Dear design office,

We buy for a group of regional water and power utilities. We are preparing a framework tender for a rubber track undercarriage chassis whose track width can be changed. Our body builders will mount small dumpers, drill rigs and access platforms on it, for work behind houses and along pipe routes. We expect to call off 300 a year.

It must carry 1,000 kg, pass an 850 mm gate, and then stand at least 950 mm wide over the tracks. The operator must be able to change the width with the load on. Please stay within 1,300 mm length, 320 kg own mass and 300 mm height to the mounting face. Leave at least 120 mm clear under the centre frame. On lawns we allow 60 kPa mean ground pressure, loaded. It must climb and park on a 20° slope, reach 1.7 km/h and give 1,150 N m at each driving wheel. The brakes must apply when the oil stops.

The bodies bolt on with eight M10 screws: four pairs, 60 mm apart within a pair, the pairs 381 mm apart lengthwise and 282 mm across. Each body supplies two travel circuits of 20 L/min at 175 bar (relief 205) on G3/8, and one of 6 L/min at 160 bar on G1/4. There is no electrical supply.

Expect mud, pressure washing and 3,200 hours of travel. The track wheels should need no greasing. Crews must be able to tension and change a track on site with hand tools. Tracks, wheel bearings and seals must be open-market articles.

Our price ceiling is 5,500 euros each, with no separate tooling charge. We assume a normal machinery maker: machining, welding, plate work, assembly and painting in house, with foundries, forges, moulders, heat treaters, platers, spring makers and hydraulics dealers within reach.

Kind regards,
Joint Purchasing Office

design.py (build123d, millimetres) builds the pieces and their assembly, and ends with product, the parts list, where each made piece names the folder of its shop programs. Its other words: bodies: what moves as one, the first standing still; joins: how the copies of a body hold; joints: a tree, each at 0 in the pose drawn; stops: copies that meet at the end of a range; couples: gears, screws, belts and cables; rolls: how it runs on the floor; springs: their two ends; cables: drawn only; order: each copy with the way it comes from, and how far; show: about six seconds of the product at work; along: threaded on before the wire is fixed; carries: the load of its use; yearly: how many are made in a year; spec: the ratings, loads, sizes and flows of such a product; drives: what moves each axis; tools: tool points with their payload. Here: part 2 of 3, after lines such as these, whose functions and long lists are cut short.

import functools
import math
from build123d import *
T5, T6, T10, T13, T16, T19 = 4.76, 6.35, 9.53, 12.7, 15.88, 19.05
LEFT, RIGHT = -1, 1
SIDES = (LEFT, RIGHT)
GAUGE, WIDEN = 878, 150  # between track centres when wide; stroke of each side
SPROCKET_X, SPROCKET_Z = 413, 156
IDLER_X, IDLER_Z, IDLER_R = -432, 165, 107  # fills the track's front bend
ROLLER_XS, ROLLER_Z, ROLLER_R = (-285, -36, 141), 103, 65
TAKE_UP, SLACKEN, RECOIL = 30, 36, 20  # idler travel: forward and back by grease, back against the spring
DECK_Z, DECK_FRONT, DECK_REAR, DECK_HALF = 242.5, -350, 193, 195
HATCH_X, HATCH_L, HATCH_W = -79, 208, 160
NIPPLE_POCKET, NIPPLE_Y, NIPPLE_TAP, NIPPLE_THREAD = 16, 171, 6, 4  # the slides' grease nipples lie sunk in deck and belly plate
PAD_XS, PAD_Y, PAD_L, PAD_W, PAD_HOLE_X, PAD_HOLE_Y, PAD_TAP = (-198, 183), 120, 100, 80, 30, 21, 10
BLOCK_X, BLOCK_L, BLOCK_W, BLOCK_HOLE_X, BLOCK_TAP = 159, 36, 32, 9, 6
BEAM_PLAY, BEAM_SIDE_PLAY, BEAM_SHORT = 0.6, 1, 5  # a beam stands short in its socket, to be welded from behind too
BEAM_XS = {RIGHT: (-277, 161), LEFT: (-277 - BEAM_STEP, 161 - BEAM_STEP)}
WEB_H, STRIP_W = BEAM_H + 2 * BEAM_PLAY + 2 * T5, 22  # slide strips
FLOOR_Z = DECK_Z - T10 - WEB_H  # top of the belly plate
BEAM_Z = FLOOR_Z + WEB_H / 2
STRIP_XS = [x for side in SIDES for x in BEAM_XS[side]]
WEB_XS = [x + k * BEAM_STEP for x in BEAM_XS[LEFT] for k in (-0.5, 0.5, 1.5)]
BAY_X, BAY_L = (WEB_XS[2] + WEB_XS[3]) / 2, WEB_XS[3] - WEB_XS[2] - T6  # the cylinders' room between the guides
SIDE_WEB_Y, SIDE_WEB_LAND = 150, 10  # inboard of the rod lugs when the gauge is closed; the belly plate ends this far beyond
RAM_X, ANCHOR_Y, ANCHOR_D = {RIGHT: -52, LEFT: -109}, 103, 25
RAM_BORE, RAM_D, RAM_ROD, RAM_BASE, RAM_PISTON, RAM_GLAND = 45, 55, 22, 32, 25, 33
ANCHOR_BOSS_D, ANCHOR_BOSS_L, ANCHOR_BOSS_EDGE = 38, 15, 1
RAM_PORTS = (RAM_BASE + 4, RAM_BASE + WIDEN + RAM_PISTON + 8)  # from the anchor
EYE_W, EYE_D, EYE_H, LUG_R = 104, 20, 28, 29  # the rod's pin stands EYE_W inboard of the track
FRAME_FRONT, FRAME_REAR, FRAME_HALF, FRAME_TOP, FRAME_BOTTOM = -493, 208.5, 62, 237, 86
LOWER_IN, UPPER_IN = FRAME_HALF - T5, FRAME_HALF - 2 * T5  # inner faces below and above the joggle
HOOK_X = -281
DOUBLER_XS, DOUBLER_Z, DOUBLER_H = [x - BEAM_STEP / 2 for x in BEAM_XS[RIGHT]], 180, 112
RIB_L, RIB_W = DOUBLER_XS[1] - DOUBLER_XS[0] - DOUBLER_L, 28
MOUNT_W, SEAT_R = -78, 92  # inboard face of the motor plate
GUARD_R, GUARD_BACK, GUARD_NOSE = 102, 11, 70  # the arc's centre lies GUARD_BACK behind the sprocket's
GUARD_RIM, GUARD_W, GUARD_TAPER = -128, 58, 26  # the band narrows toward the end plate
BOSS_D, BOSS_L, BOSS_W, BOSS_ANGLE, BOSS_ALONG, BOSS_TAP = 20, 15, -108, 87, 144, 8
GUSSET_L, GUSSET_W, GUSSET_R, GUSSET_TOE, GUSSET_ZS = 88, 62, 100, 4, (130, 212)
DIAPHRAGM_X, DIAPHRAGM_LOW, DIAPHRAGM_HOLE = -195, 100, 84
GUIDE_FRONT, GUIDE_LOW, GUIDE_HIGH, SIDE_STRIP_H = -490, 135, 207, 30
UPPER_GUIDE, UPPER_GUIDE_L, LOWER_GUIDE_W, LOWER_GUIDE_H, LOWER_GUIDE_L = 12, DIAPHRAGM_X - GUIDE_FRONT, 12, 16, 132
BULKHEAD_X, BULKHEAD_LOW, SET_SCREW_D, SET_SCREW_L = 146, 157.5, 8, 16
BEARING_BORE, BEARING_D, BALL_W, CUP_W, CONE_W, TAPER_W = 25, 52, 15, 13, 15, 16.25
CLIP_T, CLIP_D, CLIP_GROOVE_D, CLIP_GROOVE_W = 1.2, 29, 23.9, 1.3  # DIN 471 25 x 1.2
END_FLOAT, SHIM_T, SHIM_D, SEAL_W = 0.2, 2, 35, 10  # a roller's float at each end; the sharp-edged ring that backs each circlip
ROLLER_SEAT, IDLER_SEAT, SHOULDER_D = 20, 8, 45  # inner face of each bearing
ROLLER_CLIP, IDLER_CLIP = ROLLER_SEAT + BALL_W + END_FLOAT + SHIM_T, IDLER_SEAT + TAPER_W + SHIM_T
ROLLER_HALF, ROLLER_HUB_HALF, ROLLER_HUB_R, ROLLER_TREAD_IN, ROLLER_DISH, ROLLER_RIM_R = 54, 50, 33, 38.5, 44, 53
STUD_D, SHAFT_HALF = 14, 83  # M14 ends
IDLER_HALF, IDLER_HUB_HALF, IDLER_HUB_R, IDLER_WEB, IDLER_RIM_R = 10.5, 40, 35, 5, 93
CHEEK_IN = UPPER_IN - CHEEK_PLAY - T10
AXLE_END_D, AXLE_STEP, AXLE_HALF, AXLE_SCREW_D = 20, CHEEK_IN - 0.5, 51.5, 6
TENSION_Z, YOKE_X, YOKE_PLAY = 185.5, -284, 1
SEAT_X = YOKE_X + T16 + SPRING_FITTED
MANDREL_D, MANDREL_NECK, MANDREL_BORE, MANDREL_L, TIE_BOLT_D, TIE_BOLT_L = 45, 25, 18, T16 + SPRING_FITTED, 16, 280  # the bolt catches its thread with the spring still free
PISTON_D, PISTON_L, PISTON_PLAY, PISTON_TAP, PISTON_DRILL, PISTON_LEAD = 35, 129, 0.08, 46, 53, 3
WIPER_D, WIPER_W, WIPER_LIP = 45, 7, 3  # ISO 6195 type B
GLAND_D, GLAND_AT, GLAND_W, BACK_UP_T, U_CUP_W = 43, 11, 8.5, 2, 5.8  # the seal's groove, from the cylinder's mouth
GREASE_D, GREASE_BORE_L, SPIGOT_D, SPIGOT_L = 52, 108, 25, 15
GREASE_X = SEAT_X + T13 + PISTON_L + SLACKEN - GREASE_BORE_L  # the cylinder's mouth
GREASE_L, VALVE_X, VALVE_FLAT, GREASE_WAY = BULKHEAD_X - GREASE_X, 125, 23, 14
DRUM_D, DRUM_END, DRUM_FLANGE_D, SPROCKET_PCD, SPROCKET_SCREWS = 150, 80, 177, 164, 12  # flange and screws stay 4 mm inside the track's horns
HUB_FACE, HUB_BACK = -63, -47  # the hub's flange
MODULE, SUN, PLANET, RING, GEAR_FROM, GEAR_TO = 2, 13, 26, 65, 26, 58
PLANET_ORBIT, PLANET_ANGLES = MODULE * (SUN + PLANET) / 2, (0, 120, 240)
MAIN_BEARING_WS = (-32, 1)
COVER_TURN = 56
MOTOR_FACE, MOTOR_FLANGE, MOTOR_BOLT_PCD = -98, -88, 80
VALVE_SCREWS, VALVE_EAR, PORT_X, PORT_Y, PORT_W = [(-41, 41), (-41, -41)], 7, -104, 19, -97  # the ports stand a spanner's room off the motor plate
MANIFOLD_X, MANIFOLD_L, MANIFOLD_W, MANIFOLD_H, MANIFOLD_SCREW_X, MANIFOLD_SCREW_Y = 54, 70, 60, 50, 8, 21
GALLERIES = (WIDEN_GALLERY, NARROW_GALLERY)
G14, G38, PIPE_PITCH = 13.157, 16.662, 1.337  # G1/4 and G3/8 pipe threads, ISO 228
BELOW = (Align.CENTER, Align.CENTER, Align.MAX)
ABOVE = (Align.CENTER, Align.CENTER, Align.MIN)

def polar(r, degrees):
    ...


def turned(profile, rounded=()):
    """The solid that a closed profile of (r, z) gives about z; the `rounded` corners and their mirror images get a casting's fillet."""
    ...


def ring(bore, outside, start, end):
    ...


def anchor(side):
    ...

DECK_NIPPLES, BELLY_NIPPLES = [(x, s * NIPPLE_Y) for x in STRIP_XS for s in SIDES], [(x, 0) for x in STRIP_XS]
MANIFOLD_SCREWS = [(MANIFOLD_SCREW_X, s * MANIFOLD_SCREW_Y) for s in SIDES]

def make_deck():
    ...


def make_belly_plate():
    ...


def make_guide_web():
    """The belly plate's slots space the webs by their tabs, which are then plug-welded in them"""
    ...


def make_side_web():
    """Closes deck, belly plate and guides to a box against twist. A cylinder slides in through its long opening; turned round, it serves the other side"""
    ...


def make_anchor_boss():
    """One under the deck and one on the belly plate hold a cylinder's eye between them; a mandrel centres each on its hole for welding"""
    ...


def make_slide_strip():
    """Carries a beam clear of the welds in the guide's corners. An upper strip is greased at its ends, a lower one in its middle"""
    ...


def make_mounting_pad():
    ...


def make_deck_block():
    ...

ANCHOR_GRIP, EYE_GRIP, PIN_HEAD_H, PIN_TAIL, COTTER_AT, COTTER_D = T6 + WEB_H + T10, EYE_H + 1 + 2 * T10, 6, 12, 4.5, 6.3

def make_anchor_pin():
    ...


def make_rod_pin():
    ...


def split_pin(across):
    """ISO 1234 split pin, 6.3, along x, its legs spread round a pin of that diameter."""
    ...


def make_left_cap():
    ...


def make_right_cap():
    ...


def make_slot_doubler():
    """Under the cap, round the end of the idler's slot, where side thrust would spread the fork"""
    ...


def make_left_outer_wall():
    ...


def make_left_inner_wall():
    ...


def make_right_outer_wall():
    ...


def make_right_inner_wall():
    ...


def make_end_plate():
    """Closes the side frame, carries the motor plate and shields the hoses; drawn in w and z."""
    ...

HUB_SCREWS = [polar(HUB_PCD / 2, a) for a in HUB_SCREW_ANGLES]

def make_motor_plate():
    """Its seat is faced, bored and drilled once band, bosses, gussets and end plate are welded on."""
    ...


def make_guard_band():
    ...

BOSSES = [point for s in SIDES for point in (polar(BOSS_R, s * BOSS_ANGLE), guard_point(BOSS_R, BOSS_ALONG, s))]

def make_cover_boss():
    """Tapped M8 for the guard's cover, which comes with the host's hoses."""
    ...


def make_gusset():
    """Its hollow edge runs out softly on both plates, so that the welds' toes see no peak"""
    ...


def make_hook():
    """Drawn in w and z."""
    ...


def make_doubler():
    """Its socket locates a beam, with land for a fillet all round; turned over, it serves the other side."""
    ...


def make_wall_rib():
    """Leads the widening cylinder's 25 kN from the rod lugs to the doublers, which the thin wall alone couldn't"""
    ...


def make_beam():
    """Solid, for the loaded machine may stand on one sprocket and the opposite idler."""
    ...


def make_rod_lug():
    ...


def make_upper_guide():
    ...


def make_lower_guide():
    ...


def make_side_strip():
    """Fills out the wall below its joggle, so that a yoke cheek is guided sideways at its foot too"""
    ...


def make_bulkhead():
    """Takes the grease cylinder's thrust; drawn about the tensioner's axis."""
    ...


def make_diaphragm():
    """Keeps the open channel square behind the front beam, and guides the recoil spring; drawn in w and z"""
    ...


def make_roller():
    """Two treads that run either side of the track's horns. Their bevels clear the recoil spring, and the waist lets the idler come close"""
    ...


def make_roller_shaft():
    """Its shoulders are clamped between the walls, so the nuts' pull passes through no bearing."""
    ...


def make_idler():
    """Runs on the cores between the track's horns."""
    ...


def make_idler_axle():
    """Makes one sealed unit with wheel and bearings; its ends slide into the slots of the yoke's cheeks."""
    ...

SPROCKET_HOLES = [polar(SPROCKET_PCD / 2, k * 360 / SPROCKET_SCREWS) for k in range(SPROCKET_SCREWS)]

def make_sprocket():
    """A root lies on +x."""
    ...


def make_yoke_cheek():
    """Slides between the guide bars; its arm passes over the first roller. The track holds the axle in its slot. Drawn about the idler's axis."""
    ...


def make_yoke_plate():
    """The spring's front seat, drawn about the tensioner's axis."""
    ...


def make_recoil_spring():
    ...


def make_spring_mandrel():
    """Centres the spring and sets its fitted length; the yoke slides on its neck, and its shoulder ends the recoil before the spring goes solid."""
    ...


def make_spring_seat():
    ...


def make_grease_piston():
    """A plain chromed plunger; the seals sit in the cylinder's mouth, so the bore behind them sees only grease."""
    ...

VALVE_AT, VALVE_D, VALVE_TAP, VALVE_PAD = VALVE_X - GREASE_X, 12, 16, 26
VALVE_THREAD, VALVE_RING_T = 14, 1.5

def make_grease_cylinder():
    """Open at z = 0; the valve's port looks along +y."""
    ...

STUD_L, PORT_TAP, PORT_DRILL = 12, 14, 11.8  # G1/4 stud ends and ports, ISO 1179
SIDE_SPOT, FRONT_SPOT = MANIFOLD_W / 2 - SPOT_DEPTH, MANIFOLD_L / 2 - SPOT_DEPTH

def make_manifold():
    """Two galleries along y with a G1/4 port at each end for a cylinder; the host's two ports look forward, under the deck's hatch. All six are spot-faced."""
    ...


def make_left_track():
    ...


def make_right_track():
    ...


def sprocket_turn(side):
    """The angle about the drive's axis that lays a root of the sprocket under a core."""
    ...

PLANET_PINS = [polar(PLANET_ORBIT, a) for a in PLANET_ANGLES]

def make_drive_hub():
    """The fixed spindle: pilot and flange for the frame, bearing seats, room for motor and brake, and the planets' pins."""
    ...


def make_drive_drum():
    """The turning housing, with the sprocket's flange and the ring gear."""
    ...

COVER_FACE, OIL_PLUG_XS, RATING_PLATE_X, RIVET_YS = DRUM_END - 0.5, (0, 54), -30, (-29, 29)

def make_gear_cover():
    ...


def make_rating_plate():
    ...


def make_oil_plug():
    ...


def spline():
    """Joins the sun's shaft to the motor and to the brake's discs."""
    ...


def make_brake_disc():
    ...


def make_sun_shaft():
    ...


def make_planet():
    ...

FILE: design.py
def make_needle_cage():
    """With the thrust washer under its planet."""
    return turned([(10, GEAR_FROM - 1), (18, GEAR_FROM - 1), (18, GEAR_FROM - 0.1), (13, GEAR_FROM - 0.1), (13, GEAR_TO + 0.2), (10, GEAR_TO + 0.2)])


def make_carrier_plate():
    with BuildPart() as plate:
        add(ring(34, 112, GEAR_TO + 0.2, GEAR_TO + 5))
        with Locations(*PLANET_PINS):
            Cylinder(10, 2 * DRUM_END, mode=Mode.SUBTRACT)
    return plate.part


def make_motor_case():
    """Orbital motor: a spigot in the hub, a flange that takes the valve block, and an end cover on seven bolts."""
    with BuildPart() as case:
        with BuildSketch(Plane.XY.offset(MOUNT_W)):
            Circle(52)
            with Locations((-21, 0)):
                RectangleRounded(62, 104, 12)
        extrude(amount=MOTOR_FLANGE - MOUNT_W)
        add(turned([(0, MOTOR_FACE - 4), (27, MOTOR_FACE - 4), (28.5, MOTOR_FACE), (46.5, MOTOR_FACE), (48, MOTOR_FACE + 1.5), (48, MOUNT_W), (40, MOUNT_W), (40, -30), (0, -30)]))
        add(turned([(0, -93), (31, -93), (31, -74), (17.1, -74), (17.1, -30), (0, -30)]), mode=Mode.SUBTRACT)
        with BuildSketch(Plane.XY.offset(MOTOR_FACE)):
            with PolarLocations(MOTOR_BOLT_PCD / 2, 7, 180):
                RegularPolygon(6.5, 6, major_radius=False)
        extrude(amount=-5.5)
        with Locations((0, 0, MOTOR_FACE - 4)):  # plug of the G1/4 drain
            Cylinder(7.5, 3, align=BELOW)
        with BuildSketch(Plane.XY.offset(MOTOR_FACE - 7)):
            RegularPolygon(3, 6, major_radius=False)
        extrude(amount=5, mode=Mode.SUBTRACT)
        with Locations(*[(x, y, MOTOR_FLANGE) for x, y in VALVE_SCREWS]):
            Cylinder(8 / 2, MOUNT_W - MOTOR_FLANGE, align=ABOVE, mode=Mode.SUBTRACT)  # M8
    return case.part


def make_motor_rotor():
    """The six-lobed star and its distributor shaft, drawn concentric"""
    with BuildPart() as rotor:
        with BuildSketch(Plane.XY.offset(-92.9)):
            Circle(30.5)
            with PolarLocations(34, 6):
                Circle(11, mode=Mode.SUBTRACT)
        extrude(amount=18.8)
        add(turned([(0, -75), (17, -75), (17, -31), (0, -31)]))
        with BuildSketch(Plane.XY.offset(-50)):
            add(spline())
        extrude(amount=20, mode=Mode.SUBTRACT)
    return rotor.part


def make_brake_spring():
    """Two disc springs, back to back."""
    return turned([(21, -30), (39.5, -27.5), (39.5, -22.5), (21, -20), (21, -22.4), (38, -25), (21, -27.6)])


def make_valve_block():
    """Counterbalance valve, sold with the drive: the two G3/8 ports look forward; its spool and its passages to the motor are left out"""
    back, depth = MOUNT_W - 1, 30
    with BuildPart() as block:
        for x, length, height in ((PORT_X, 13, 70), (PORT_X + 13, 25, 74)):
            with BuildSketch(Plane.YZ.offset(x)) as section:
                with Locations((0, back - depth / 2)):
                    Rectangle(height, depth - (74 - height) / 4)
                chamfer(section.vertices(), 2)
            extrude(amount=length)
        with BuildSketch(Plane.XZ) as barrel:
            with Locations((-65, back - depth / 2 - 1)):
                Rectangle(24, depth + 2)
            chamfer(barrel.vertices(), 5)
        extrude(amount=57, both=True)
        with BuildSketch(Plane.XY.offset(MOTOR_FLANGE)):
            with Locations(*[(x - 6, y) for x, y in VALVE_SCREWS]):
                SlotOverall(28, 16)
            with Locations(*VALVE_SCREWS):
                Circle(4.5, mode=Mode.SUBTRACT)
        extrude(amount=-VALVE_EAR)
        with Locations(*[(x, y, MOUNT_W) for x, y in HUB_SCREWS[3:5]]):  # clears two screws' heads
            Cylinder(9, 11, align=BELOW, mode=Mode.SUBTRACT)
        with Locations(*[Plane(origin=(PORT_X, s * PORT_Y, PORT_W), z_dir=(-1, 0, 0)) for s in SIDES]):
            Cylinder(G38 / 2, 12, align=BELOW, mode=Mode.SUBTRACT)
    return block.part


def make_port_cap():
    """Red transport cap, screwed into a G3/8 port."""
    with BuildPart() as cap:
        Cylinder(10.5, 20, align=ABOVE)
        fillet(cap.edges().sort_by(Axis.Z)[-1], 3)
        Cylinder(G38 / 2, 10, align=BELOW)
    return cap.part


# ---------------------------------------------------------------- bought: widening cylinder, along y from its anchor

RAM_SPAN = ANCHOR_Y + GAUGE / 2 - EYE_W  # pin to pin, run out
RAM_END = RAM_BASE + WIDEN + RAM_PISTON + RAM_GLAND
ALONG_Y = Plane(origin=(0, 0, 0), x_dir=(1, 0, 0), z_dir=(0, 1, 0))
RAM_PORT_X = RAM_D / 2 + 12


def make_ram_barrel():
    gland = RAM_END - RAM_GLAND
    with BuildPart() as barrel:
        with Locations(ALONG_Y):
            add(turned([(0, 10), (16, 10), (RAM_D / 2, 22), (RAM_D / 2, RAM_END - 1.5), (RAM_D / 2 - 1.5, RAM_END), (RAM_ROD / 2 + 0.05, RAM_END), (RAM_ROD / 2 + 0.05, gland),
                        (RAM_BORE / 2, gland), (RAM_BORE / 2, RAM_BASE), (0, RAM_BASE)]))
        Cylinder(20, WEB_H - 2 * ANCHOR_BOSS_L - 1)
        Hole((ANCHOR_D + 0.2) / 2)
        for y in RAM_PORTS:
            with Locations(Plane(origin=(RAM_PORT_X, y, 0), z_dir=(1, 0, 0))):
                Cylinder(11, 15, align=BELOW)
                Cylinder(G14 / 2, PORT_TAP, align=BELOW, mode=Mode.SUBTRACT)
                Cylinder(2.5, RAM_PORT_X - RAM_ROD / 2 - 3, align=BELOW, mode=Mode.SUBTRACT)
        with Locations(Pos(RAM_BORE / 2 - 4, gland, 0) * ALONG_Y.location):
            Cylinder(2.5, 10, align=ABOVE, mode=Mode.SUBTRACT)
    return barrel.part


def make_ram_rod():
    piston = RAM_BASE + WIDEN
    with BuildPart() as rod:
        with Locations(ALONG_Y):
            add(turned([(0, piston), (RAM_BORE / 2 - 0.05, piston), (RAM_BORE / 2 - 0.05, piston + RAM_PISTON), (RAM_ROD / 2, piston + RAM_PISTON), (RAM_ROD / 2, RAM_SPAN - 12), (0, RAM_SPAN - 12)]))
        with Locations((0, RAM_SPAN, 0)):
            Cylinder(19, EYE_H)
            Hole((EYE_D + 0.2) / 2)
    return rod.part


HOSE_END_L = 26


def make_hose_end():
    """G1/4 male stud with its crimped ferrule."""
    with BuildPart() as end:
        with BuildSketch():
            RegularPolygon(9.5, 6, major_radius=False)
        extrude(amount=7)
        Cylinder(7, HOSE_END_L, align=ABOVE)
        Cylinder(G14 / 2, STUD_L, align=BELOW)
        Hole(2)
    return end.part


BANJO_H, BANJO_L = 16, 34


def make_banjo():
    """G1/4 banjo on its hollow bolt; the ferrule looks along +y."""
    with BuildPart() as banjo:
        Cylinder(11, BANJO_H, align=ABOVE)
        with Locations(Pos(0, 0, BANJO_H / 2) * ALONG_Y.location):
            Cylinder(7, BANJO_L, align=ABOVE)
            Cylinder(2, BANJO_L, align=ABOVE, mode=Mode.SUBTRACT)
        with BuildSketch(Plane.XY.offset(BANJO_H)):
            RegularPolygon(9.5, 6, major_radius=False)
        extrude(amount=6)
        Cylinder(G14 / 2, STUD_L, align=BELOW)
        Cylinder(2.5, 2 * STUD_L, mode=Mode.SUBTRACT)
    return banjo.part


ELBOW_REACH, ELBOW_LEG = 22, 22


def make_port_elbow():
    """Adjustable G1/4 elbow with its lock nut: the stud along -z, the female port along +x."""
    with BuildPart() as elbow:
        with BuildSketch():
            RegularPolygon(9.5, 6, major_radius=False)
        extrude(amount=7)
        Cylinder(G14 / 2, STUD_L, align=BELOW)
        Cylinder(7, ELBOW_REACH, align=ABOVE)
        with Locations((-9, 0, ELBOW_REACH)):
            Box(ELBOW_LEG + 9, 19, 19, align=(Align.MIN, Align.CENTER, Align.CENTER))
        with Locations(Plane(origin=(ELBOW_LEG, 0, ELBOW_REACH), z_dir=(1, 0, 0))):
            Cylinder(G14 / 2, PORT_TAP, align=BELOW, mode=Mode.SUBTRACT)
            Cylinder(3.5, ELBOW_LEG + 3.5, align=BELOW, mode=Mode.SUBTRACT)
        with Locations((0, 0, -STUD_L)):
            Cylinder(3, STUD_L + ELBOW_REACH, align=ABOVE, mode=Mode.SUBTRACT)
    return elbow.part


def make_port_plug():
    with BuildPart() as plug:
        Cylinder(9, 8, align=ABOVE)
        Cylinder(G14 / 2, 7, align=BELOW)
    return plug.part


def make_grease_valve():
    """M12 bleed valve with a 19 mm hexagon and a DIN 71412 nipple."""
    with BuildPart() as valve:
        with BuildSketch():
            RegularPolygon(9.5, 6, major_radius=False)
        extrude(amount=14)
        add(turned([(0, -VALVE_THREAD), (VALVE_D / 2, -VALVE_THREAD), (VALVE_D / 2, 14), (2.4, 16), (2.4, 19), (3.25, 20.5), (2, 23.5), (0, 23.5)]))
        Cylinder(1.5, 2 * VALVE_THREAD, mode=Mode.SUBTRACT)
    return valve.part


def make_grease_nipple():
    """DIN 71412 A, M6 with the short thread."""
    with BuildPart() as nipple:
        with BuildSketch():
            RegularPolygon(3.5, 6, major_radius=False)
        extrude(amount=3)
        add(turned([(0, -NIPPLE_THREAD), (NIPPLE_TAP / 2, -NIPPLE_THREAD), (NIPPLE_TAP / 2, 3), (2.4, 4), (2.4, 5), (3.25, 6.5), (2, 9.5), (0, 9.5)]))
        Cylinder(1.25, 2 * NIPPLE_THREAD, mode=Mode.SUBTRACT)
    return nipple.part


# ---------------------------------------------------------------- bought: standard parts

def cap_screw(d, length):
    """ISO 4762."""
    head, key = {8: (13, 6), 10: (16, 8)}[d]
    with BuildPart() as screw:
        add(turned([(0, -length), (d / 2 - 0.6, -length), (d / 2, 0.6 - length), (d / 2, 0), (head / 2, 0), (head / 2, 0.9 * d), (head / 2 - 0.09 * d, d), (0, d)]))
        with BuildSketch(Plane.XY.offset(d)):
            RegularPolygon(key / 2, 6, major_radius=False)
        extrude(amount=-0.55 * d, mode=Mode.SUBTRACT)
    return screw.part


def hexagon(across_flats, height):
    """A nut's or a bolt head's blank, with its corners chamfered."""
    r, corner = across_flats / 2, across_flats / math.sqrt(3)
    drop = (corner - r) * 0.8
    with BuildPart() as blank:
        with BuildSketch():
            RegularPolygon(r, 6, major_radius=False)
        extrude(amount=height)
        add(turned([(0, 0), (r - 0.01, 0), (corner + 0.01, drop), (corner + 0.01, height - drop), (r - 0.01, height), (0, height)]), mode=Mode.INTERSECT)
    return blank.part


def make_tie_bolt():
    with BuildPart() as bolt:
        add(hexagon(24, 10))
        Cylinder(TIE_BOLT_D / 2, TIE_BOLT_L, align=BELOW)
    return bolt.part


def make_lock_nut():
    with BuildPart() as nut:
        add(hexagon(21, 12.8))
        with Locations((0, 0, 12.8)):
            Cone(9.85, 8.4, 4.2, align=ABOVE)
        Hole(STUD_D / 2)
    return nut.part


def set_screw(d):
    """ISO 4026."""
    with BuildPart() as screw:
        Cylinder(d / 2, SET_SCREW_L, align=BELOW)
        with BuildSketch():
            RegularPolygon(d / 4, 6, major_radius=False)
        extrude(amount=-0.6 * d, mode=Mode.SUBTRACT)
    return screw.part


def make_bearing_inner():
    return ring(BEARING_BORE, 33.6, 0, BALL_W)


def make_bearing_outer():
    """With the balls and both rubber seals."""
    r = BEARING_D / 2
    return turned([(17, 0.3), (22, 0.3), (22, 0), (r, 0), (r, BALL_W), (22, BALL_W), (22, BALL_W - 0.3), (17, BALL_W - 0.3)])


def make_taper_cup():
    """Its back face lies on z = 0."""
    r = BEARING_D / 2
    return turned([(20.7, 0), (r, 0), (r, CUP_W), (23.9, CUP_W)])


def make_taper_cone():
    """With its rollers and cage."""
    r, front = BEARING_BORE / 2, TAPER_W - CONE_W
    return turned([(r, front), (20.9, front), (23.8, CUP_W), (18.5, CUP_W + 1.5), (18.5, TAPER_W), (r, TAPER_W)])


def make_lip_seal():
    """The cassette's case, with a grease lip and two dirt lips that run on its own hardened sleeve; z points out of the wheel."""
    r, track = BEARING_D / 2, BEARING_BORE / 2 + 1.5
    lips = [point for z in (7, 4.5, 2) for point in ((track + 3, z), (track, z + 0.5), (track + 3, z - 1.5))]
    return turned([(track + 3, 0), (r, 0), (r, SEAL_W), (r - 1.5, SEAL_W), (r - 1.5, 1.5), (track + 5, 1.5), (track + 5, 7), *lips])


def make_seal_sleeve():
    """The cassette's sleeve: its rubber-lined bore grips and seals on the shaft, and its flange shields the lips."""
    r, track, flange = BEARING_BORE / 2 - 0.3, BEARING_BORE / 2 + 1.5, BEARING_D / 2 - 2
    return turned([(r, 0), (track, 0), (track, SEAL_W - 1), (flange, SEAL_W - 1), (flange, SEAL_W), (r, SEAL_W)])


def make_piston_seal():
    """U-cup; its lips look along +z, toward the grease."""
    a, b = (PISTON_D - PISTON_PLAY) / 2, GLAND_D / 2
    return turned([(a + 0.2, 0), (b, 0), (b + 0.3, U_CUP_W), (b - 0.9, U_CUP_W), ((a + b) / 2, U_CUP_W / 2), (a + 0.9, U_CUP_W), (a - 0.3, U_CUP_W)])


def make_piston_wiper():
    """Steel-cased; its lip stands out of the cylinder's mouth at z = 0."""
    a, b = (PISTON_D - PISTON_PLAY) / 2, WIPER_D / 2
    return turned([(a - 0.2, -WIPER_LIP), (a + 1, -WIPER_LIP), (a + 3, 0), (b, 0), (b, WIPER_W), (a + 1, WIPER_W), (a + 1, 0)])


def split_ring(bore, outside, thickness, gap):
    with BuildPart() as clip:
        add(ring(bore, outside, 0, thickness))
        Box(outside, gap, 3 * thickness, align=(Align.MIN, Align.CENTER, Align.CENTER), mode=Mode.SUBTRACT)
    return clip.part


def o_ring(bore, cord):
    with BuildPart() as seal:
        Torus((bore + cord) / 2, cord / 2)
    return seal.part


# ---------------------------------------------------------------- places

def track_y(side, w=0.0):
    return side * (GAUGE / 2 + w)


def lengthwise(side, w, thickness, x=0.0, z=0.0):
    """For a plate drawn in x and z that lies from w to w + thickness."""
    return Pos(x, max(track_y(side, w), track_y(side, w + thickness)), z) * Rot(90, 0, 0)


def crosswise(side, x, thickness, z=0.0):
    """For a plate drawn in w and z that lies from x to x + thickness."""
    return Plane(origin=(x if side == RIGHT else x + thickness, track_y(side), z), x_dir=(0, side, 0), z_dir=(side, 0, 0)).location


def on_axle(side, x, z, end=1):
    """z along an axle from the track's centre plane: outboard, or inboard if end is -1."""
    return Pos(x, track_y(side), z) * Rot(-90 * side * end, 0, 0)


def on_drive(side, turn=0.0):
    return on_axle(side, SPROCKET_X, SPROCKET_Z) * Rot(0, 0, turn)


def on_tensioner(side, x):
    """z rearward along the tensioner, y outboard."""
    return Plane(origin=(x, track_y(side), TENSION_Z), x_dir=(0, 0, -side), z_dir=(1, 0, 0)).location


def on_ram(side):
    return Pos(*anchor(side), BEAM_Z) * Rot(0, 0, 0 if side == RIGHT else 180)


def up(z):
    return Pos(0, 0, z)


ROLLERS = [(side, x, ROLLER_Z) for side in SIDES for x in ROLLER_XS]
IDLERS = [(side, IDLER_X, IDLER_Z) for side in SIDES]
ROLLER_ENDS = [on_axle(*roller, end) for roller in ROLLERS for end in (1, -1)]
IDLER_ENDS = [on_axle(*idler, end) for idler in IDLERS for end in (1, -1)]
BALL_SEATS, TAPER_SEATS = [end * up(ROLLER_SEAT) for end in ROLLER_ENDS], [end * up(IDLER_SEAT) for end in IDLER_ENDS]
CLIP_SEATS = [end * up(ROLLER_CLIP) for end in ROLLER_ENDS] + [end * up(IDLER_CLIP) for end in IDLER_ENDS]
SEAL_SEATS = [end * up(half - 1 - SEAL_W) for ends, half in ((ROLLER_ENDS, ROLLER_HUB_HALF), (IDLER_ENDS, IDLER_HUB_HALF)) for end in ends]
EYE_TOP = BEAM_Z + EYE_GRIP / 2
RAM_PORT_PLACES = [on_ram(side) * Pos(RAM_PORT_X, y, 0) * Rot(0, 90, 0) * Rot(0, 0, 180) for side in SIDES for y in RAM_PORTS]  # each hose leaves toward the anchor
MANIFOLD_PORT_PLACES = [Pos(MANIFOLD_X + x, side * SIDE_SPOT, FLOOR_Z + z) * Rot(-90 * side, 0, 0) for x, _, z in GALLERIES for side in SIDES]
HOST_PORT_PLACES = [Pos(MANIFOLD_X - FRONT_SPOT, y, FLOOR_Z + z) * Rot(0, -90, 0) for _, y, z in GALLERIES]
NIPPLE_PLACES = [Pos(x, y, DECK_Z - T10) for x, y in DECK_NIPPLES] + [Pos(x, y, FLOOR_Z) * Rot(180, 0, 0) for x, y in BELLY_NIPPLES]

if __name__ == "__main__":
    drum_turn = {side: sprocket_turn(side) for side in SIDES}
    sun_turn = {side: 180 - RING / SUN * drum_turn[side] for side in SIDES}
    planet_places = [on_drive(side, a) * Pos(PLANET_ORBIT, 0, 0) * Rot(0, 0, RING / PLANET * (drum_turn[side] - a)) for side in SIDES for a in PLANET_ANGLES]
    covers = [on_drive(side, -side * COVER_TURN) for side in SIDES]
    web, strip, pad, doubler, beam, lug = make_guide_web(), make_slide_strip(), make_mounting_pad(), make_doubler(), make_beam(), make_rod_lug()
    boss, gusset, upper_guide, lower_guide, cheek = make_cover_boss(), make_gusset(), make_upper_guide(), make_lower_guide(), make_yoke_cheek()
    roller, roller_shaft, lock_nut, roller_washer = make_roller(), make_roller_shaft(), make_lock_nut(), ring(15, 28, 0, 2.5)
    bearing_inner, bearing_outer, lip_seal, sleeve = make_bearing_inner(), make_bearing_outer(), make_lip_seal(), make_seal_sleeve()
    shim, shaft_clip = ring(BEARING_BORE, SHIM_D, -SHIM_T, 0), split_ring(CLIP_GROOVE_D, CLIP_D, CLIP_T, 4)
    drum, sun, planet, hub_screw, sprocket_screw = make_drive_drum(), make_sun_shaft(), make_planet(), cap_screw(10, 30), cap_screw(8, 30)
    hose_end, nipple = make_hose_end(), make_grease_nipple()
    assembly = Compound(children=[
        up(DECK_Z - T10) * make_deck(),  # Deck-1
        up(FLOOR_Z - T6) * make_belly_plate(),  # Belly plate-1
        *[Plane.YZ.offset(x - T6 / 2).location * Pos(0, BEAM_Z) * web for x in WEB_XS],  # Guide web
        *[Pos(BAY_X, side * SIDE_WEB_Y, BEAM_Z) * Rot(0, 0, 0 if side == RIGHT else 180) * Rot(90, 0, 0) * up(-T5 / 2) * make_side_web() for side in SIDES],  # Side web
        *[Pos(*anchor(side), z) * make_anchor_boss() for z in (FLOOR_Z, FLOOR_Z + WEB_H - ANCHOR_BOSS_L) for side in SIDES],  # Anchor boss
        *[Pos(x, 0, z) * strip for z in (FLOOR_Z, FLOOR_Z + WEB_H - T5) for x in STRIP_XS],  # Slide strip
        *[place * nipple for place in NIPPLE_PLACES],  # Grease nipple
        *[Pos(x, side * PAD_Y, DECK_Z) * Rot(0, 0, 0 if side == RIGHT else 180) * pad for side in SIDES for x in PAD_XS],  # Mounting pad
        Pos(BLOCK_X, 0, DECK_Z) * make_deck_block(),  # Deck block-1
        *[on_ram(side) * make_ram_barrel() for side in SIDES],  # Ram barrel
        *[on_ram(side) * make_ram_rod() for side in SIDES],  # Ram rod
        *[Pos(*anchor(side), FLOOR_Z - T6) * Rot(0, 0, 40) * make_anchor_pin() for side in SIDES],  # Anchor pin
        *[Pos(*anchor(side), DECK_Z + COTTER_AT) * Rot(0, 0, 40) * split_pin(ANCHOR_D) for side in SIDES],  # Anchor split pin
        *[Pos(RAM_X[side], track_y(side, -EYE_W), EYE_TOP) * Rot(180, 0, 0) * make_rod_pin() for side in SIDES],  # Rod pin
        *[Pos(RAM_X[side], track_y(side, -EYE_W), EYE_TOP - EYE_GRIP - COTTER_AT) * split_pin(EYE_D) for side in SIDES],  # Rod split pin
        Pos(MANIFOLD_X, 0, FLOOR_Z) * make_manifold(),  # Manifold-1
        *[Pos(MANIFOLD_X + x, y, FLOOR_Z - T6) * Rot(180, 0, 0) * cap_screw(8, 20) for x, y in MANIFOLD_SCREWS],  # Manifold screw
        *[place * make_port_elbow() for place in HOST_PORT_PLACES],  # Port elbow
        *[place * Pos(ELBOW_LEG, 0, ELBOW_REACH) * Rot(0, 90, 0) * make_port_plug() for place in HOST_PORT_PLACES],  # Port plug
        *[place * make_banjo() for place in RAM_PORT_PLACES],  # Banjo
        *[place * hose_end for place in MANIFOLD_PORT_PLACES],  # Hose end
        Pos(0, track_y(LEFT), 0) * make_left_cap(),  # Left cap-1
        Pos(0, track_y(LEFT), 0) * make_left_outer_wall(),  # Left outer wall-1
        Pos(0, track_y(LEFT), 0) * make_left_inner_wall(),  # Left inner wall-1
        Pos(0, track_y(RIGHT), 0) * make_right_cap(),  # Right cap-1
        Pos(0, track_y(RIGHT), 0) * make_right_outer_wall(),  # Right outer wall-1
        Pos(0, track_y(RIGHT), 0) * make_right_inner_wall(),  # Right inner wall-1
        *[Pos(0, track_y(side), FRAME_TOP - 2 * T5) * make_slot_doubler() for side in SIDES],  # Slot doubler
        *[crosswise(side, FRAME_REAR, T13) * make_end_plate() for side in SIDES],  # End plate
        *[on_drive(side) * up(MOUNT_W) * make_motor_plate() for side in SIDES],  # Motor plate
        *[on_drive(side) * Pos(GUARD_BACK, 0, GUARD_RIM) * make_guard_band() for side in SIDES],  # Guard band
        *[on_drive(side) * Pos(GUARD_BACK + x, y, BOSS_W) * boss for side in SIDES for x, y in BOSSES],  # Cover boss
        *[Pos(FRAME_REAR + T13, track_y(side, MOUNT_W + T16), z) * Rot(0 if side == RIGHT else 180, 0, 0) * up(-T13 / 2) * gusset for side in SIDES for z in GUSSET_ZS],  # Gusset
        *[crosswise(side, HOOK_X, T10) * make_hook() for side in SIDES],  # Hook
        *[Pos(x, track_y(side, -FRAME_HALF), DOUBLER_Z) * Rot(0, 0, 0 if side == RIGHT else 180) * Rot(90, 0, 0) * doubler for side in SIDES for x in DOUBLER_XS],  # Doubler
        *[Pos(sum(DOUBLER_XS) / 2, track_y(side, -FRAME_HALF - RIB_W / 2), EYE_TOP - EYE_GRIP - T16) * make_wall_rib() for side in SIDES],  # Wall rib
        *[on_axle(side, x, BEAM_Z, -1) * up(FRAME_HALF + BEAM_SHORT) * beam for side in SIDES for x in BEAM_XS[side]],  # Beam
        *[Pos(RAM_X[side], track_y(side, -EYE_W), z) * Rot(0, 0, 0 if side == RIGHT else 180) * lug for side in SIDES for z in (EYE_TOP - T10, EYE_TOP - EYE_GRIP)],  # Rod lug

        *[Pos(GUIDE_FRONT, track_y(side, end * (UPPER_IN - UPPER_GUIDE / 2)), GUIDE_HIGH) * upper_guide for side in SIDES for end in (1, -1)],  # Upper guide
        *[Pos(GUIDE_FRONT, track_y(side, end * (LOWER_IN - LOWER_GUIDE_W / 2)), GUIDE_LOW - LOWER_GUIDE_H) * lower_guide for side in SIDES for end in (1, -1)],  # Lower guide
        *[lengthwise(side, w, T5, GUIDE_FRONT, GUIDE_LOW) * make_side_strip() for side in SIDES for w in (UPPER_IN, -LOWER_IN)],  # Side strip
        *[crosswise(side, BULKHEAD_X, T16, TENSION_Z) * make_bulkhead() for side in SIDES],  # Bulkhead
        *[crosswise(side, DIAPHRAGM_X, T6) * make_diaphragm() for side in SIDES],  # Diaphragm
        *[on_axle(*place) * roller for place in ROLLERS],  # Roller
        *[on_axle(*place) * roller_shaft for place in ROLLERS],  # Roller shaft
        *[end * up(FRAME_HALF) * roller_washer for end in ROLLER_ENDS],  # Roller washer
        *[end * up(FRAME_HALF + 2.5) * lock_nut for end in ROLLER_ENDS],  # Roller nut
        *[seat * bearing_inner for seat in BALL_SEATS],  # Bearing inner
        *[seat * bearing_outer for seat in BALL_SEATS],  # Bearing outer
        *[seat * make_taper_cup() for seat in TAPER_SEATS],  # Taper cup
        *[seat * make_taper_cone() for seat in TAPER_SEATS],  # Taper cone
        *[seat * shim for seat in CLIP_SEATS],  # Bearing shim
        *[seat * shaft_clip for seat in CLIP_SEATS],  # Shaft circlip
        *[seat * lip_seal for seat in SEAL_SEATS],  # Lip seal
        *[seat * sleeve for seat in SEAL_SEATS],  # Seal sleeve
        *[on_axle(*place) * make_idler() for place in IDLERS],  # Idler
        *[on_axle(*place) * make_idler_axle() for place in IDLERS],  # Idler axle
        *[Pos(x, track_y(side, end * (CHEEK_IN + T10 / 2)), z - AXLE_END_D / 2 - SET_SCREW_L) * Rot(180, 0, 0) * set_screw(AXLE_SCREW_D) for side, x, z in IDLERS for end in (1, -1)],  # Axle screw
        *[lengthwise(side, w, T10, IDLER_X, IDLER_Z) * cheek for side in SIDES for w in (CHEEK_IN, -CHEEK_IN - T10)],  # Yoke cheek
        *[crosswise(side, YOKE_X, T16, TENSION_Z) * make_yoke_plate() for side in SIDES],  # Yoke plate
        *[on_tensioner(side, YOKE_X + T16) * make_recoil_spring() for side in SIDES],  # Recoil spring
        *[on_tensioner(side, YOKE_X) * make_spring_mandrel() for side in SIDES],  # Spring mandrel
        *[on_tensioner(side, YOKE_X - 6) * ring(17, 40, 0, 6) for side in SIDES],  # Tie washer
        *[on_tensioner(side, YOKE_X - 6) * Rot(180, 0, 0) * make_tie_bolt() for side in SIDES],  # Tie bolt
        *[on_tensioner(side, SEAT_X) * make_spring_seat() for side in SIDES],  # Spring seat
        *[on_tensioner(side, SEAT_X + T13) * make_grease_piston() for side in SIDES],  # Grease piston
        *[on_tensioner(side, GREASE_X + GLAND_AT + BACK_UP_T) * make_piston_seal() for side in SIDES],  # Piston seal
        *[on_tensioner(side, GREASE_X + GLAND_AT) * split_ring(PISTON_D, GLAND_D, BACK_UP_T, 0.5) for side in SIDES],  # Back-up ring
        *[on_tensioner(side, GREASE_X) * make_piston_wiper() for side in SIDES],  # Piston wiper
        *[on_tensioner(side, GREASE_X) * make_grease_cylinder() for side in SIDES],  # Grease cylinder
        *[on_axle(side, VALVE_X, TENSION_Z) * up(VALVE_FLAT) * ring(12.2, 18, 0, VALVE_RING_T) for side in SIDES],  # Valve ring
        *[on_axle(side, VALVE_X, TENSION_Z) * up(VALVE_FLAT + VALVE_RING_T) * make_grease_valve() for side in SIDES],  # Grease valve
        *[Pos(BULKHEAD_X + T16 / 2, track_y(side), TENSION_Z - SPIGOT_D / 2 - SET_SCREW_L) * Rot(180, 0, 0) * set_screw(SET_SCREW_D) for side in SIDES],  # Set screw
        *[on_drive(side) * make_drive_hub() for side in SIDES],  # Drive hub
        *[on_drive(side, drum_turn[side]) * drum for side in SIDES],  # Drive drum
        *[on_drive(side) * up(w) * ring(100, 110, 0, 13) for side in SIDES for w in MAIN_BEARING_WS],  # Main bearing inner
        *[on_drive(side) * up(w) * ring(110.4, 125, 0, 13) for side in SIDES for w in MAIN_BEARING_WS],  # Main bearing outer
        *[on_drive(side) * ring(100, 109, 14, 23) for side in SIDES],  # Bearing nut
        *[on_drive(side) * ring(120, 142, -50, -42.05) for side in SIDES],  # Fixed seal ring
        *[on_drive(side) * ring(122, 144, -42, -34) for side in SIDES],  # Turning seal ring
        *[on_drive(side, sun_turn[side]) * sun for side in SIDES],  # Sun shaft
        *[place * planet for place in planet_places],  # Planet
        *[on_drive(side) * Pos(x, y) * make_needle_cage() for side in SIDES for x, y in PLANET_PINS],  # Needle cage
        *[on_drive(side) * make_carrier_plate() for side in SIDES],  # Carrier plate
        *[on_drive(side) * up(w) * ring(36, 80, 0, 1.95) for side in SIDES for w in (-6, -2, 2, 6.05)],  # Brake plate
        *[on_drive(side, sun_turn[side]) * up(w) * make_brake_disc() for side in SIDES for w in (-4, 0, 4)],  # Brake disc
        *[on_drive(side) * ring(36, 80, -20, -6) for side in SIDES],  # Brake piston
        *[on_drive(side) * make_brake_spring() for side in SIDES],  # Brake spring
        *[on_drive(side) * make_motor_case() for side in SIDES],  # Motor case
        *[on_drive(side, sun_turn[side]) * make_motor_rotor() for side in SIDES],  # Motor rotor
        *[place * make_gear_cover() for place in covers],  # Gear cover
        *[place * up(70.8) * o_ring(133.6, 2.2) for place in covers],  # Cover seal
        *[place * ring(134, 142, 75, 77.5) for place in covers],  # Cover ring
        *[place * Pos(x, 0, COVER_FACE - 3) * make_oil_plug() for place in covers for x in OIL_PLUG_XS],  # Oil plug
        *[place * Pos(RATING_PLATE_X, 0, COVER_FACE - 2) * make_rating_plate() for place in covers],  # Rating plate
        *[on_drive(side) * Pos(x, y, MOUNT_W) * Rot(180, 0, 0) * hub_screw for side in SIDES for x, y in HUB_SCREWS],  # Hub screw
        *[on_drive(side) * make_valve_block() for side in SIDES],  # Valve block
        *[on_drive(side) * Pos(x, y, MOTOR_FLANGE - VALVE_EAR) * Rot(180, 0, 0) * cap_screw(8, 16) for side in SIDES for x, y in VALVE_SCREWS],  # Valve screw
        *[on_drive(side) * Pos(PORT_X, end * PORT_Y, PORT_W) * Rot(0, -90, 0) * make_port_cap() for side in SIDES for end in (1, -1)],  # Port cap
        *[on_drive(side, drum_turn[side]) * up(T19 / 2) * Rot(180, 0, 0) * make_sprocket() for side in SIDES],  # Sprocket
        *[on_drive(side, drum_turn[side]) * Pos(x, y, T19 / 2) * sprocket_screw for side in SIDES for x, y in SPROCKET_HOLES],  # Sprocket screw
        Pos(0, track_y(LEFT), 0) * make_left_track(),  # Left track-1
        Pos(0, track_y(RIGHT), 0) * make_right_track(),  # Right track-1
    ])


# ---------------------------------------------------------------- product

PAINT, ZINC, BRIGHT = "#4c5664 paint", "zinc steel", "steel"
S355, C45 = "structural steel S355", "steel C45"
DRIVE = "planetary travel drive 5:1 with 100 cm3 orbital hydraulic motor and disc brake, 1150 N m at 175 bar"
RAM = "double-acting hydraulic cylinder 45/22 x 150, 160 bar"
TRACK = "rubber track 180 x 72 x 34 with steel cord and forged cores"
BALL_BEARING, TAPER_BEARING = "sealed ball bearing 6205-2RS C3, 25 x 52 x 15", "taper roller bearing 30205, 25 x 52 x 16.25"
CASSETTE = "cassette seal for mud 25 x 52 x 10, three lips on its own hardened sleeve"


def made(name, material=S355, finish=PAINT, **more):
    return {name: {"folder": name.lower().replace(" ", "_"), "material": material, "finish": finish, **more}}


def bought(name, kind, grams=None, finish=None, material=None, **more):
    given = {"grams": grams, "finish": finish, "material": material}
    return {name: {"bought": kind, **{key: value for key, value in given.items() if value}, **more}}


def thread(male, d, pitch, start, end):
    return {"male": male, "d": d, "pitch": pitch, "from": list(start), "to": list(end)}


def every(name, count):
    return [f"{name}-{k + 1}" for k in range(count)]


def of(side, name, count=1, first=0):
    """One side's copies of a piece that each side has `count` of."""
    return [f"{name}-{first + (side == RIGHT) * count + k + 1}" for k in range(count)]


def one(side, name):
    return of(side, name)[0]


HAND = {LEFT: "left", RIGHT: "right"}


def own(side, name):
    return f"{HAND[side].title()} {name}-1"


def wheel_parts(wheel, name):
    """Both copies of a piece in wheel 0 to 5 (the rollers) or 6 and 7 (the idlers)."""
    return [f"{name}-{2 * wheel + 1}", f"{name}-{2 * wheel + 2}"]


def roller_numbers(side):
    return [k for k, roller in enumerate(ROLLERS) if roller[0] == side]


def idler_number(side):
    return len(ROLLERS) + SIDES.index(side)


def bearing_rings(wheel):
    """A wheel's two inner rings and its two outer ones."""
    if wheel < len(ROLLERS):
        return wheel_parts(wheel, "Bearing inner"), wheel_parts(wheel, "Bearing outer")
    return wheel_parts(wheel - len(ROLLERS), "Taper cone"), wheel_parts(wheel - len(ROLLERS), "Taper cup")


def turning(wheel):
    return bearing_rings(wheel)[1] + wheel_parts(wheel, "Lip seal")


def standing(wheel):
    return bearing_rings(wheel)[0] + [copy for name in ("Bearing shim", "Shaft circlip", "Seal sleeve") for copy in wheel_parts(wheel, name)]


def weldment(side):
    counts = {"End plate": 1, "Motor plate": 1, "Guard band": 1, "Cover boss": 4, "Gusset": 2, "Hook": 1, "Doubler": 2, "Wall rib": 1, "Beam": 2, "Rod lug": 2,
              "Upper guide": 2, "Lower guide": 2, "Side strip": 2, "Slot doubler": 1, "Bulkhead": 1, "Diaphragm": 1}
    return [own(side, name) for name in ("cap", "outer wall", "inner wall")] + [copy for name, count in counts.items() for copy in of(side, name, count)]


def drive_parts(side):
    """The drive's copies by what they turn with."""
    counts = {"fixed": {"Drive hub": 1, "Main bearing inner": 2, "Bearing nut": 1, "Fixed seal ring": 1, "Needle cage": 3, "Carrier plate": 1, "Brake plate": 4, "Brake piston": 1, "Brake spring": 1, "Motor case": 1},
              "drum": {"Drive drum": 1, "Main bearing outer": 2, "Turning seal ring": 1, "Gear cover": 1, "Cover seal": 1, "Cover ring": 1, "Oil plug": 2, "Rating plate": 1},
              "rotor": {"Motor rotor": 1, "Sun shaft": 1, "Brake disc": 3}, "planets": {"Planet": 3}}
    return {key: [copy for name, count in names.items() for copy in of(side, name, count)] for key, names in counts.items()}


def side_bodies(side):
    hand, drive, idler = HAND[side], drive_parts(side), idler_number(side)
    ones = lambda *names: [one(side, name) for name in names]
    frame = weldment(side) + drive["fixed"] + [own(side, "track")] + ones("Ram rod", "Rod pin", "Rod split pin", "Grease cylinder", "Piston seal", "Back-up ring", "Piston wiper", "Valve ring", "Grease valve", "Set screw", "Valve block")
    frame += of(side, "Hub screw", len(HUB_SCREWS)) + of(side, "Valve screw", 2) + of(side, "Port cap", 2) + of(side, "Roller shaft", 3) + of(side, "Roller washer", 6) + of(side, "Roller nut", 6)
    return {f"{hand} frame": frame + [copy for k in roller_numbers(side) for copy in standing(k)],
            f"{hand} sprocket": drive["drum"] + ones("Sprocket") + of(side, "Sprocket screw", SPROCKET_SCREWS),
            f"{hand} rotor": drive["rotor"],
            **{f"{hand} planet {k + 1}": [copy] for k, copy in enumerate(drive["planets"])},
            **{f"{hand} roller {n + 1}": [f"Roller-{k + 1}"] + turning(k) for n, k in enumerate(roller_numbers(side))},
            f"{hand} piston": ones("Grease piston", "Spring seat", "Spring mandrel", "Tie washer", "Tie bolt", "Recoil spring"),
            f"{hand} yoke": ones("Yoke plate", "Idler axle") + of(side, "Yoke cheek", 2) + of(side, "Axle screw", 2) + standing(idler),
            f"{hand} idler": ones("Idler") + turning(idler)}


def side_joints(side):
    hand, y = HAND[side], track_y(side)
    hinge = lambda name, on, x, z: {"name": f"{hand} {name}", "type": "hinge", "on": f"{hand} {on}", "moves": f"{hand} {name}", "at": [x, y, z], "axis": [0, -1, 0]}
    slide = lambda name, on, moves, x, span: {"name": f"{hand} {name}", "type": "slide", "on": f"{hand} {on}", "moves": f"{hand} {moves}", "at": [x, y, TENSION_Z], "axis": [1, 0, 0], "range": span}
    return [{"name": f"{hand} gauge", "type": "slide", "on": "centre frame", "moves": f"{hand} frame", "at": [RAM_X[side], side * DECK_HALF, BEAM_Z], "axis": [0, side, 0], "range": [-WIDEN, 0]},
            hinge("sprocket", "frame", SPROCKET_X, SPROCKET_Z), hinge("rotor", "frame", SPROCKET_X, SPROCKET_Z),
            *[hinge(f"planet {k + 1}", "frame", SPROCKET_X + px, SPROCKET_Z - side * py) for k, (px, py) in enumerate(PLANET_PINS)],
            *[hinge(f"roller {n + 1}", "frame", x, ROLLER_Z) for n, x in enumerate(ROLLER_XS)],
            # Grease behind the valve's check ball holds the piston and the track ends its way forward, so only a stretched track uses the take-up.
            {**slide("tension", "frame", "piston", GREASE_X, [-TAKE_UP, SLACKEN]), "holds_by": "load"}, slide("recoil", "piston", "yoke", YOKE_X, [0, RECOIL]),
            hinge("idler", "yoke", IDLER_X, IDLER_Z)]


def side_couples(side):
    hand, planets, track = HAND[side], of(side, "Planet", 3), own(side, "track")
    by_track = lambda name, wheel: {"follows": f"{hand} {name}", "drive": f"{hand} sprocket", "between": [wheel, one(side, "Sprocket")], "belt": track}
    return [*[{"follows": f"{hand} planet {k + 1}", "drive": f"{hand} sprocket", "ratio": RING / PLANET, "between": [copy, one(side, "Drive drum")], "unit": True} for k, copy in enumerate(planets)],
            {"follows": f"{hand} rotor", "drive": f"{hand} planet 1", "ratio": -PLANET / SUN, "between": [one(side, "Sun shaft"), planets[0]], "unit": True},
            by_track("idler", one(side, "Idler")), *[by_track(f"roller {n + 1}", f"Roller-{k + 1}") for n, k in enumerate(roller_numbers(side))]]


def side_stops(side):
    hand = HAND[side]
    stop = lambda joint, at, a, b: {"joint": f"{hand} {joint}", "at": at, "between": [a, b]}
    return [*[stop("gauge", at, one(side, "Ram rod"), one(side, "Ram barrel")) for at in (-WIDEN, 0)],
            stop("tension", SLACKEN, one(side, "Grease piston"), one(side, "Grease cylinder")),
            stop("recoil", 0, one(side, "Yoke plate"), one(side, "Tie washer")), stop("recoil", RECOIL, one(side, "Yoke plate"), one(side, "Spring mandrel"))]


def wheel_joins(wheel, body, shaft):
    """The inner rings slide on their shaft; only the seals' sleeves grip it."""
    return [[copy, body, "press"] for copy in turning(wheel)] + [[copy, shaft, "press"] for copy in wheel_parts(wheel, "Seal sleeve")]


def side_joins(side):
    """The frame is MAG-welded with fillets."""
    cap, outer, inner, end, motor, band = own(side, "cap"), own(side, "outer wall"), own(side, "inner wall"), one(side, "End plate"), one(side, "Motor plate"), one(side, "Guard band")
    welds = [(cap, outer), (cap, inner), (end, cap), (end, outer), (end, inner), (motor, end), (band, motor), (band, end), (one(side, "Hook"), cap), (one(side, "Bulkhead"), cap), (one(side, "Slot doubler"), cap)]
    welds += [(one(side, "Diaphragm"), to) for to in (cap, outer, inner)] + [(one(side, "Bulkhead"), to) for to in (outer, inner)]
    welds += [(one(side, "Wall rib"), to) for to in (inner, *of(side, "Doubler", 2), of(side, "Rod lug", 2)[1])]
    welds += [(copy, band) for copy in of(side, "Cover boss", 4)] + [(copy, to) for copy in of(side, "Gusset", 2) for to in (end, motor)]
    welds += [(copy, to) for copy in of(side, "Doubler", 2) for to in (cap, inner)] + list(zip(of(side, "Beam", 2), of(side, "Doubler", 2))) + list(zip(of(side, "Rod lug", 2), (cap, inner)))
    welds += [(of(side, "Doubler", 2)[1], end)]
    welds += [pair for name in ("Upper guide", "Lower guide", "Side strip") for pair in zip(of(side, name, 2), (outer, inner))] + [(copy, one(side, "Yoke plate")) for copy in of(side, "Yoke cheek", 2)]
    fits = [join for k in roller_numbers(side) for join in wheel_joins(k, f"Roller-{k + 1}", f"Roller shaft-{k + 1}")] + wheel_joins(idler_number(side), one(side, "Idler"), one(side, "Idler axle"))
    fits += [[one(side, "Piston wiper"), one(side, "Grease cylinder"), "press"]]
    hub, drum = one(side, "Drive hub"), one(side, "Drive drum")
    fits += [[copy, hub, "press"] for copy in of(side, "Main bearing inner", 2) + of(side, "Carrier plate")] + [[copy, drum, "press"] for copy in of(side, "Main bearing outer", 2)]
    fits += [[one(side, "Rating plate"), one(side, "Gear cover"), "press"]]
    return [[a, b, "weld"] for a, b in welds] + fits


STRIPS, WEBS, SIDE_WEBS, ANCHOR_BOSSES = every("Slide strip", 8), every("Guide web", 6), every("Side web", 2), every("Anchor boss", 4)
MIDDLE_WEBS, OUTER_WEBS = WEBS[1::3], WEBS[0::3] + WEBS[2::3]  # only their tabs join the middle ones to the belly plate: no torch reaches their lower edges
CENTRE_WELDS = ([(copy, "Deck-1") for copy in WEBS + STRIPS[4:] + every("Mounting pad", 4) + ["Deck block-1"]] + [(copy, "Belly plate-1") for copy in WEBS + STRIPS[:4]])
CENTRE_WELDS += [(copy, to) for copy in SIDE_WEBS for to in ("Deck-1", "Belly plate-1", *WEBS[2:4])] + list(zip(ANCHOR_BOSSES, 2 * ["Belly plate-1"] + 2 * ["Deck-1"]))

UP, DOWN, FORWARD, REARWARD = [0, 0, 1], [0, 0, -1], [-1, 0, 0], [1, 0, 0]


def put(copies, way=None, travel=None, **more):
    return {"put": [copies] if isinstance(copies, str) else list(copies), **({"from": way, "travel": travel} if way else {}), **more}


def wheel_steps(wheel, body, shaft, side):
    """Bearings, shims, circlips and seals go in from both ends, over the shaft; an idler's shims are picked for 0.05 mm of end play."""
    steps, (inners, outers) = [put(body), put(shaft, [0, side, 0], 150)], bearing_rings(wheel)
    for end, way in enumerate(([0, side, 0], [0, -side, 0])):
        shim, clip, seal, sleeve = (wheel_parts(wheel, name)[end] for name in ("Bearing shim", "Shaft circlip", "Lip seal", "Seal sleeve"))
        steps += [put([inners[end], outers[end]], way, 80), put(shim, way, 80), put(clip, way, 80), put([seal, sleeve], way, 80)]
    return steps


def side_steps(side):
    hand, out, inward = HAND[side], [0, side, 0], [0, -side, 0]
    the = lambda name: one(side, name)
    uppers, lowers, strips, cheeks, doublers, beams = (of(side, name, 2) for name in ("Upper guide", "Lower guide", "Side strip", "Yoke cheek", "Doubler", "Beam"))
    bracket = [put(the("End plate")), put(the("Motor plate"), REARWARD, 30), put(of(side, "Gusset", 2), out, 140), put(the("Guard band"), inward, 60), put(of(side, "Cover boss", 4), inward, 30)]
    frame = [put(own(side, "cap")), put([the("Bulkhead"), the("Slot doubler")], DOWN, 100)]
    for k, (wall, way) in enumerate((("outer wall", inward), ("inner wall", out))):
        frame += [{"group": f"{hand} {wall}", "steps": [put(own(side, wall)), put([uppers[k], lowers[k]], way, 30), put(strips[k], way, 30)]}, put(f"@{hand} {wall}", DOWN, 100)]
    frame += [put(the("Diaphragm"), DOWN, 160), put(the("Wall rib"), inward, 30)]
    for k in range(2):  # the frame's jig holds both beams parallel, in sleeves at the guides' spacing, until the welds are cold
        frame += [{"group": f"{hand} beam {k + 1}", "steps": [put(doublers[k]), put(beams[k], inward, 30)]}, put(f"@{hand} beam {k + 1}", inward, 30)]
    frame += [put(of(side, "Rod lug", 2), inward, 30), put(the("Hook"), out, 30),
              {"group": f"{hand} drive bracket", "steps": bracket}, put(f"@{hand} drive bracket", REARWARD, 30)]  # machined as one, then located by its bore and welded on
    cylinder = [put(the("Grease cylinder")), put(the("Piston seal"), FORWARD, 30), put(the("Back-up ring"), FORWARD, 30), put(the("Piston wiper"), FORWARD, 30)]
    tensioner = [put(the("Yoke plate")), put(cheeks[0], out, 30), put(cheeks[1], inward, 30),
                 put(the("Spring mandrel"), REARWARD, 30), put(the("Recoil spring"), REARWARD, 220), put(the("Spring seat"), REARWARD, 30),
                 put(the("Tie washer"), FORWARD, 30), put(the("Tie bolt"), FORWARD, TIE_BOLT_L + 20), put(the("Grease piston"), REARWARD, 70),
                 {"group": f"{hand} grease cylinder", "steps": cylinder}, put(f"@{hand} grease cylinder", REARWARD, 100),
                 {"group": f"{hand} idler", "steps": wheel_steps(idler_number(side), the("Idler"), the("Idler axle"), side)}, put(f"@{hand} idler", FORWARD, 160), put(of(side, "Axle screw", 2), DOWN, 40)]
    steps = [{"group": f"{hand} weldment", "steps": frame}, put(f"@{hand} weldment"),
             {"group": f"{hand} tensioner", "steps": tensioner}, put(f"@{hand} tensioner", FORWARD, 680), put(the("Set screw"), DOWN, 100), put(the("Valve ring"), out, 60), put(the("Grease valve"), out, 60)]
    for k in roller_numbers(side):
        washers, nuts = wheel_parts(k, "Roller washer"), wheel_parts(k, "Roller nut")
        steps += [{"group": f"roller {k + 1}", "steps": wheel_steps(k, f"Roller-{k + 1}", f"Roller shaft-{k + 1}", side)}, put(f"@roller {k + 1}", DOWN, 100),
                  put(washers[0], out, 30), put(nuts[0], out, 30), put(washers[1], inward, 30), put(nuts[1], inward, 30)]
    steps += [put([copy for part in drive_parts(side).values() for copy in part], out, 120), put(of(side, "Hub screw", len(HUB_SCREWS)), inward, 60),
              put(the("Valve block"), inward, 50), put(of(side, "Valve screw", 2), inward, 40), put(of(side, "Port cap", 2), FORWARD, 15),
              put(the("Sprocket"), out, 100), put(of(side, "Sprocket screw", SPROCKET_SCREWS), out, 100),
              put(own(side, "track"), in_place="wound")]  # the endless track is hooked over the sprocket and levered over the retracted idler, which frees 72 mm of it
    return [{"group": f"{hand} track unit", "steps": steps}, put(f"@{hand} track unit", out, 450), put(the("Rod pin"), UP, 80), put(the("Rod split pin"), FORWARD, 50)]


def ram_steps(side):
    """A cylinder slides in through its side web, over the hoses; its banjos are tightened through the hatch while it is still loose."""
    banjos = [put(banjo, path=[[side * (STUD_L + 1), 0, 0], [0, 0, 25], [-side * 6, inward * 50, 0], [0, 0, 60]]) for banjo, inward in zip(of(side, "Banjo", 2), (side, -side))]
    return [put([one(side, "Ram barrel"), one(side, "Ram rod")], [0, side, 0], 360), *banjos]


NIPPLES = every("Grease nipple", len(NIPPLE_PLACES))
CENTRE_STEPS = [put("Deck-1"), put(every("Mounting pad", 4) + ["Deck block-1"], UP, 30), put(STRIPS[4:] + ANCHOR_BOSSES[2:], DOWN, 30), put(MIDDLE_WEBS, DOWN, 30), put(OUTER_WEBS, DOWN, 30),
                {"group": "belly", "steps": [put("Belly plate-1"), put(STRIPS[:4] + ANCHOR_BOSSES[:2], UP, 30)]}, put("@belly", DOWN, 30),
                *[put(one(side, "Side web"), [0, side, 0], 80) for side in SIDES],  # once the guides' seams are done; a 4 mm fillet all round, from outside
                put(NIPPLES[:len(DECK_NIPPLES)], UP, 30), put(NIPPLES[len(DECK_NIPPLES):], DOWN, 30),
                # The manifold is hosed up on the bench, and goes in through the hatch
                {"group": "manifold", "steps": [put("Manifold-1"), put(["Hose end-1", "Hose end-3"], [0, -1, 0], 20), put(["Hose end-2", "Hose end-4"], [0, 1, 0], 20),
                                                put(every("Port elbow", 2), FORWARD, 20), put(every("Port plug", 2), UP, 20)]},
                put("@manifold", path=[[HATCH_X - MANIFOLD_X + MANIFOLD_L / 2, 0, 0], [0, 0, 120]]), put(every("Manifold screw", 2), DOWN, 40),
                *ram_steps(LEFT), *ram_steps(RIGHT), put(every("Anchor pin", 2), DOWN, 120), put(every("Anchor split pin", 2), [*polar(-1, 40), 0], 50)]


def hose(side, port, via):
    """From a cylinder's cap end (0) to the widening gallery, or from its rod end (1) to the narrowing one, on the side of its anchor.

    Thermoplastic hose SAE 100R7 DN5, 210 bar, which bends to R25; barrels and manifold stand still, so no hose flexes in use.
    The three long ones rest on the plain belly plate, clear of its drains.
    """
    banjo, (x, _, z) = RAM_PORT_PLACES[2 * SIDES.index(side) + port], GALLERIES[port]
    start = (banjo * Pos(0, BANJO_L, BANJO_H / 2)).position
    end = (MANIFOLD_X + x, -side * (SIDE_SPOT + HOSE_END_L), FLOOR_Z + z)
    points = [(tuple(start), (0, -side, 0)), *via, (end, (0, side, 0))]
    return {"d": 9, "finish": "black rubber", "through": [["centre frame", list(at), list(heading)] for at, heading in points]}


HOSE_LOW, LEFTWARD = FLOOR_Z + 6, [0, LEFT, 0]
GAUGE_BAR, GREASE_BAR = 160, 250  # the grease sees 220 when a motor stalls in reverse
RAM_PULL, RAM_PUSH = (round(GAUGE_BAR / 10 * math.pi / 4 * (RAM_BORE**2 - rod**2), -2) for rod in (RAM_ROD, 0))
TRIP = 600

product = {
    "name": "Rubber-track undercarriage with widening gauge",
    "yearly": 300,
    "pieces": {
        **{key: value for name in ("Deck", "Belly plate", "Guide web", "Side web", "Anchor boss", "Slide strip", "Mounting pad", "Deck block", "Left cap", "Right cap", "Left outer wall",
                                   "Left inner wall", "Right outer wall", "Right inner wall", "End plate", "Motor plate", "Guard band", "Cover boss", "Gusset", "Hook", "Doubler", "Wall rib", "Beam", "Rod lug",
                                   "Upper guide", "Lower guide", "Side strip", "Slot doubler", "Bulkhead", "Diaphragm", "Yoke cheek", "Yoke plate", "Spring seat") for key, value in made(name).items()},
        **made("Anchor pin", C45, ZINC), **made("Rod pin", C45, "blackened steel"), **made("Manifold", "free-cutting steel 11SMnPb30", ZINC),
        **made("Roller", "ductile iron"), **made("Roller shaft", C45, ZINC),
        **made("Idler", "ductile iron"), **made("Idler axle", "alloy steel 42CrMo4", "blackened steel"), **made("Sprocket", "wear steel 450 HB"),
        **made("Recoil spring", "spring steel", "black paint"), **made("Spring mandrel", S355, ZINC),
        **made("Grease piston", C45, "chrome"), **made("Grease cylinder", C45),
        **bought("Left track", TRACK, 22000, "#2e2e31 rubber", "rubber"), **bought("Right track", TRACK, 22000, "#2e2e31 rubber", "rubber"),
        **bought("Drive hub", DRIVE, 5800, PAINT, "ductile iron",
                 threads=[thread(True, 100, 2, (0, 0, 14), (0, 0, GEAR_FROM - 1)), *[thread(False, 10, 1.5, (x, y, HUB_FACE), (x, y, HUB_BACK)) for x, y in HUB_SCREWS]]),
        **bought("Drive drum", DRIVE, 5000, PAINT, "steel", threads=[thread(False, 8, 1.25, (x, y, -T19 / 2), (x, y, -24)) for x, y in SPROCKET_HOLES]),
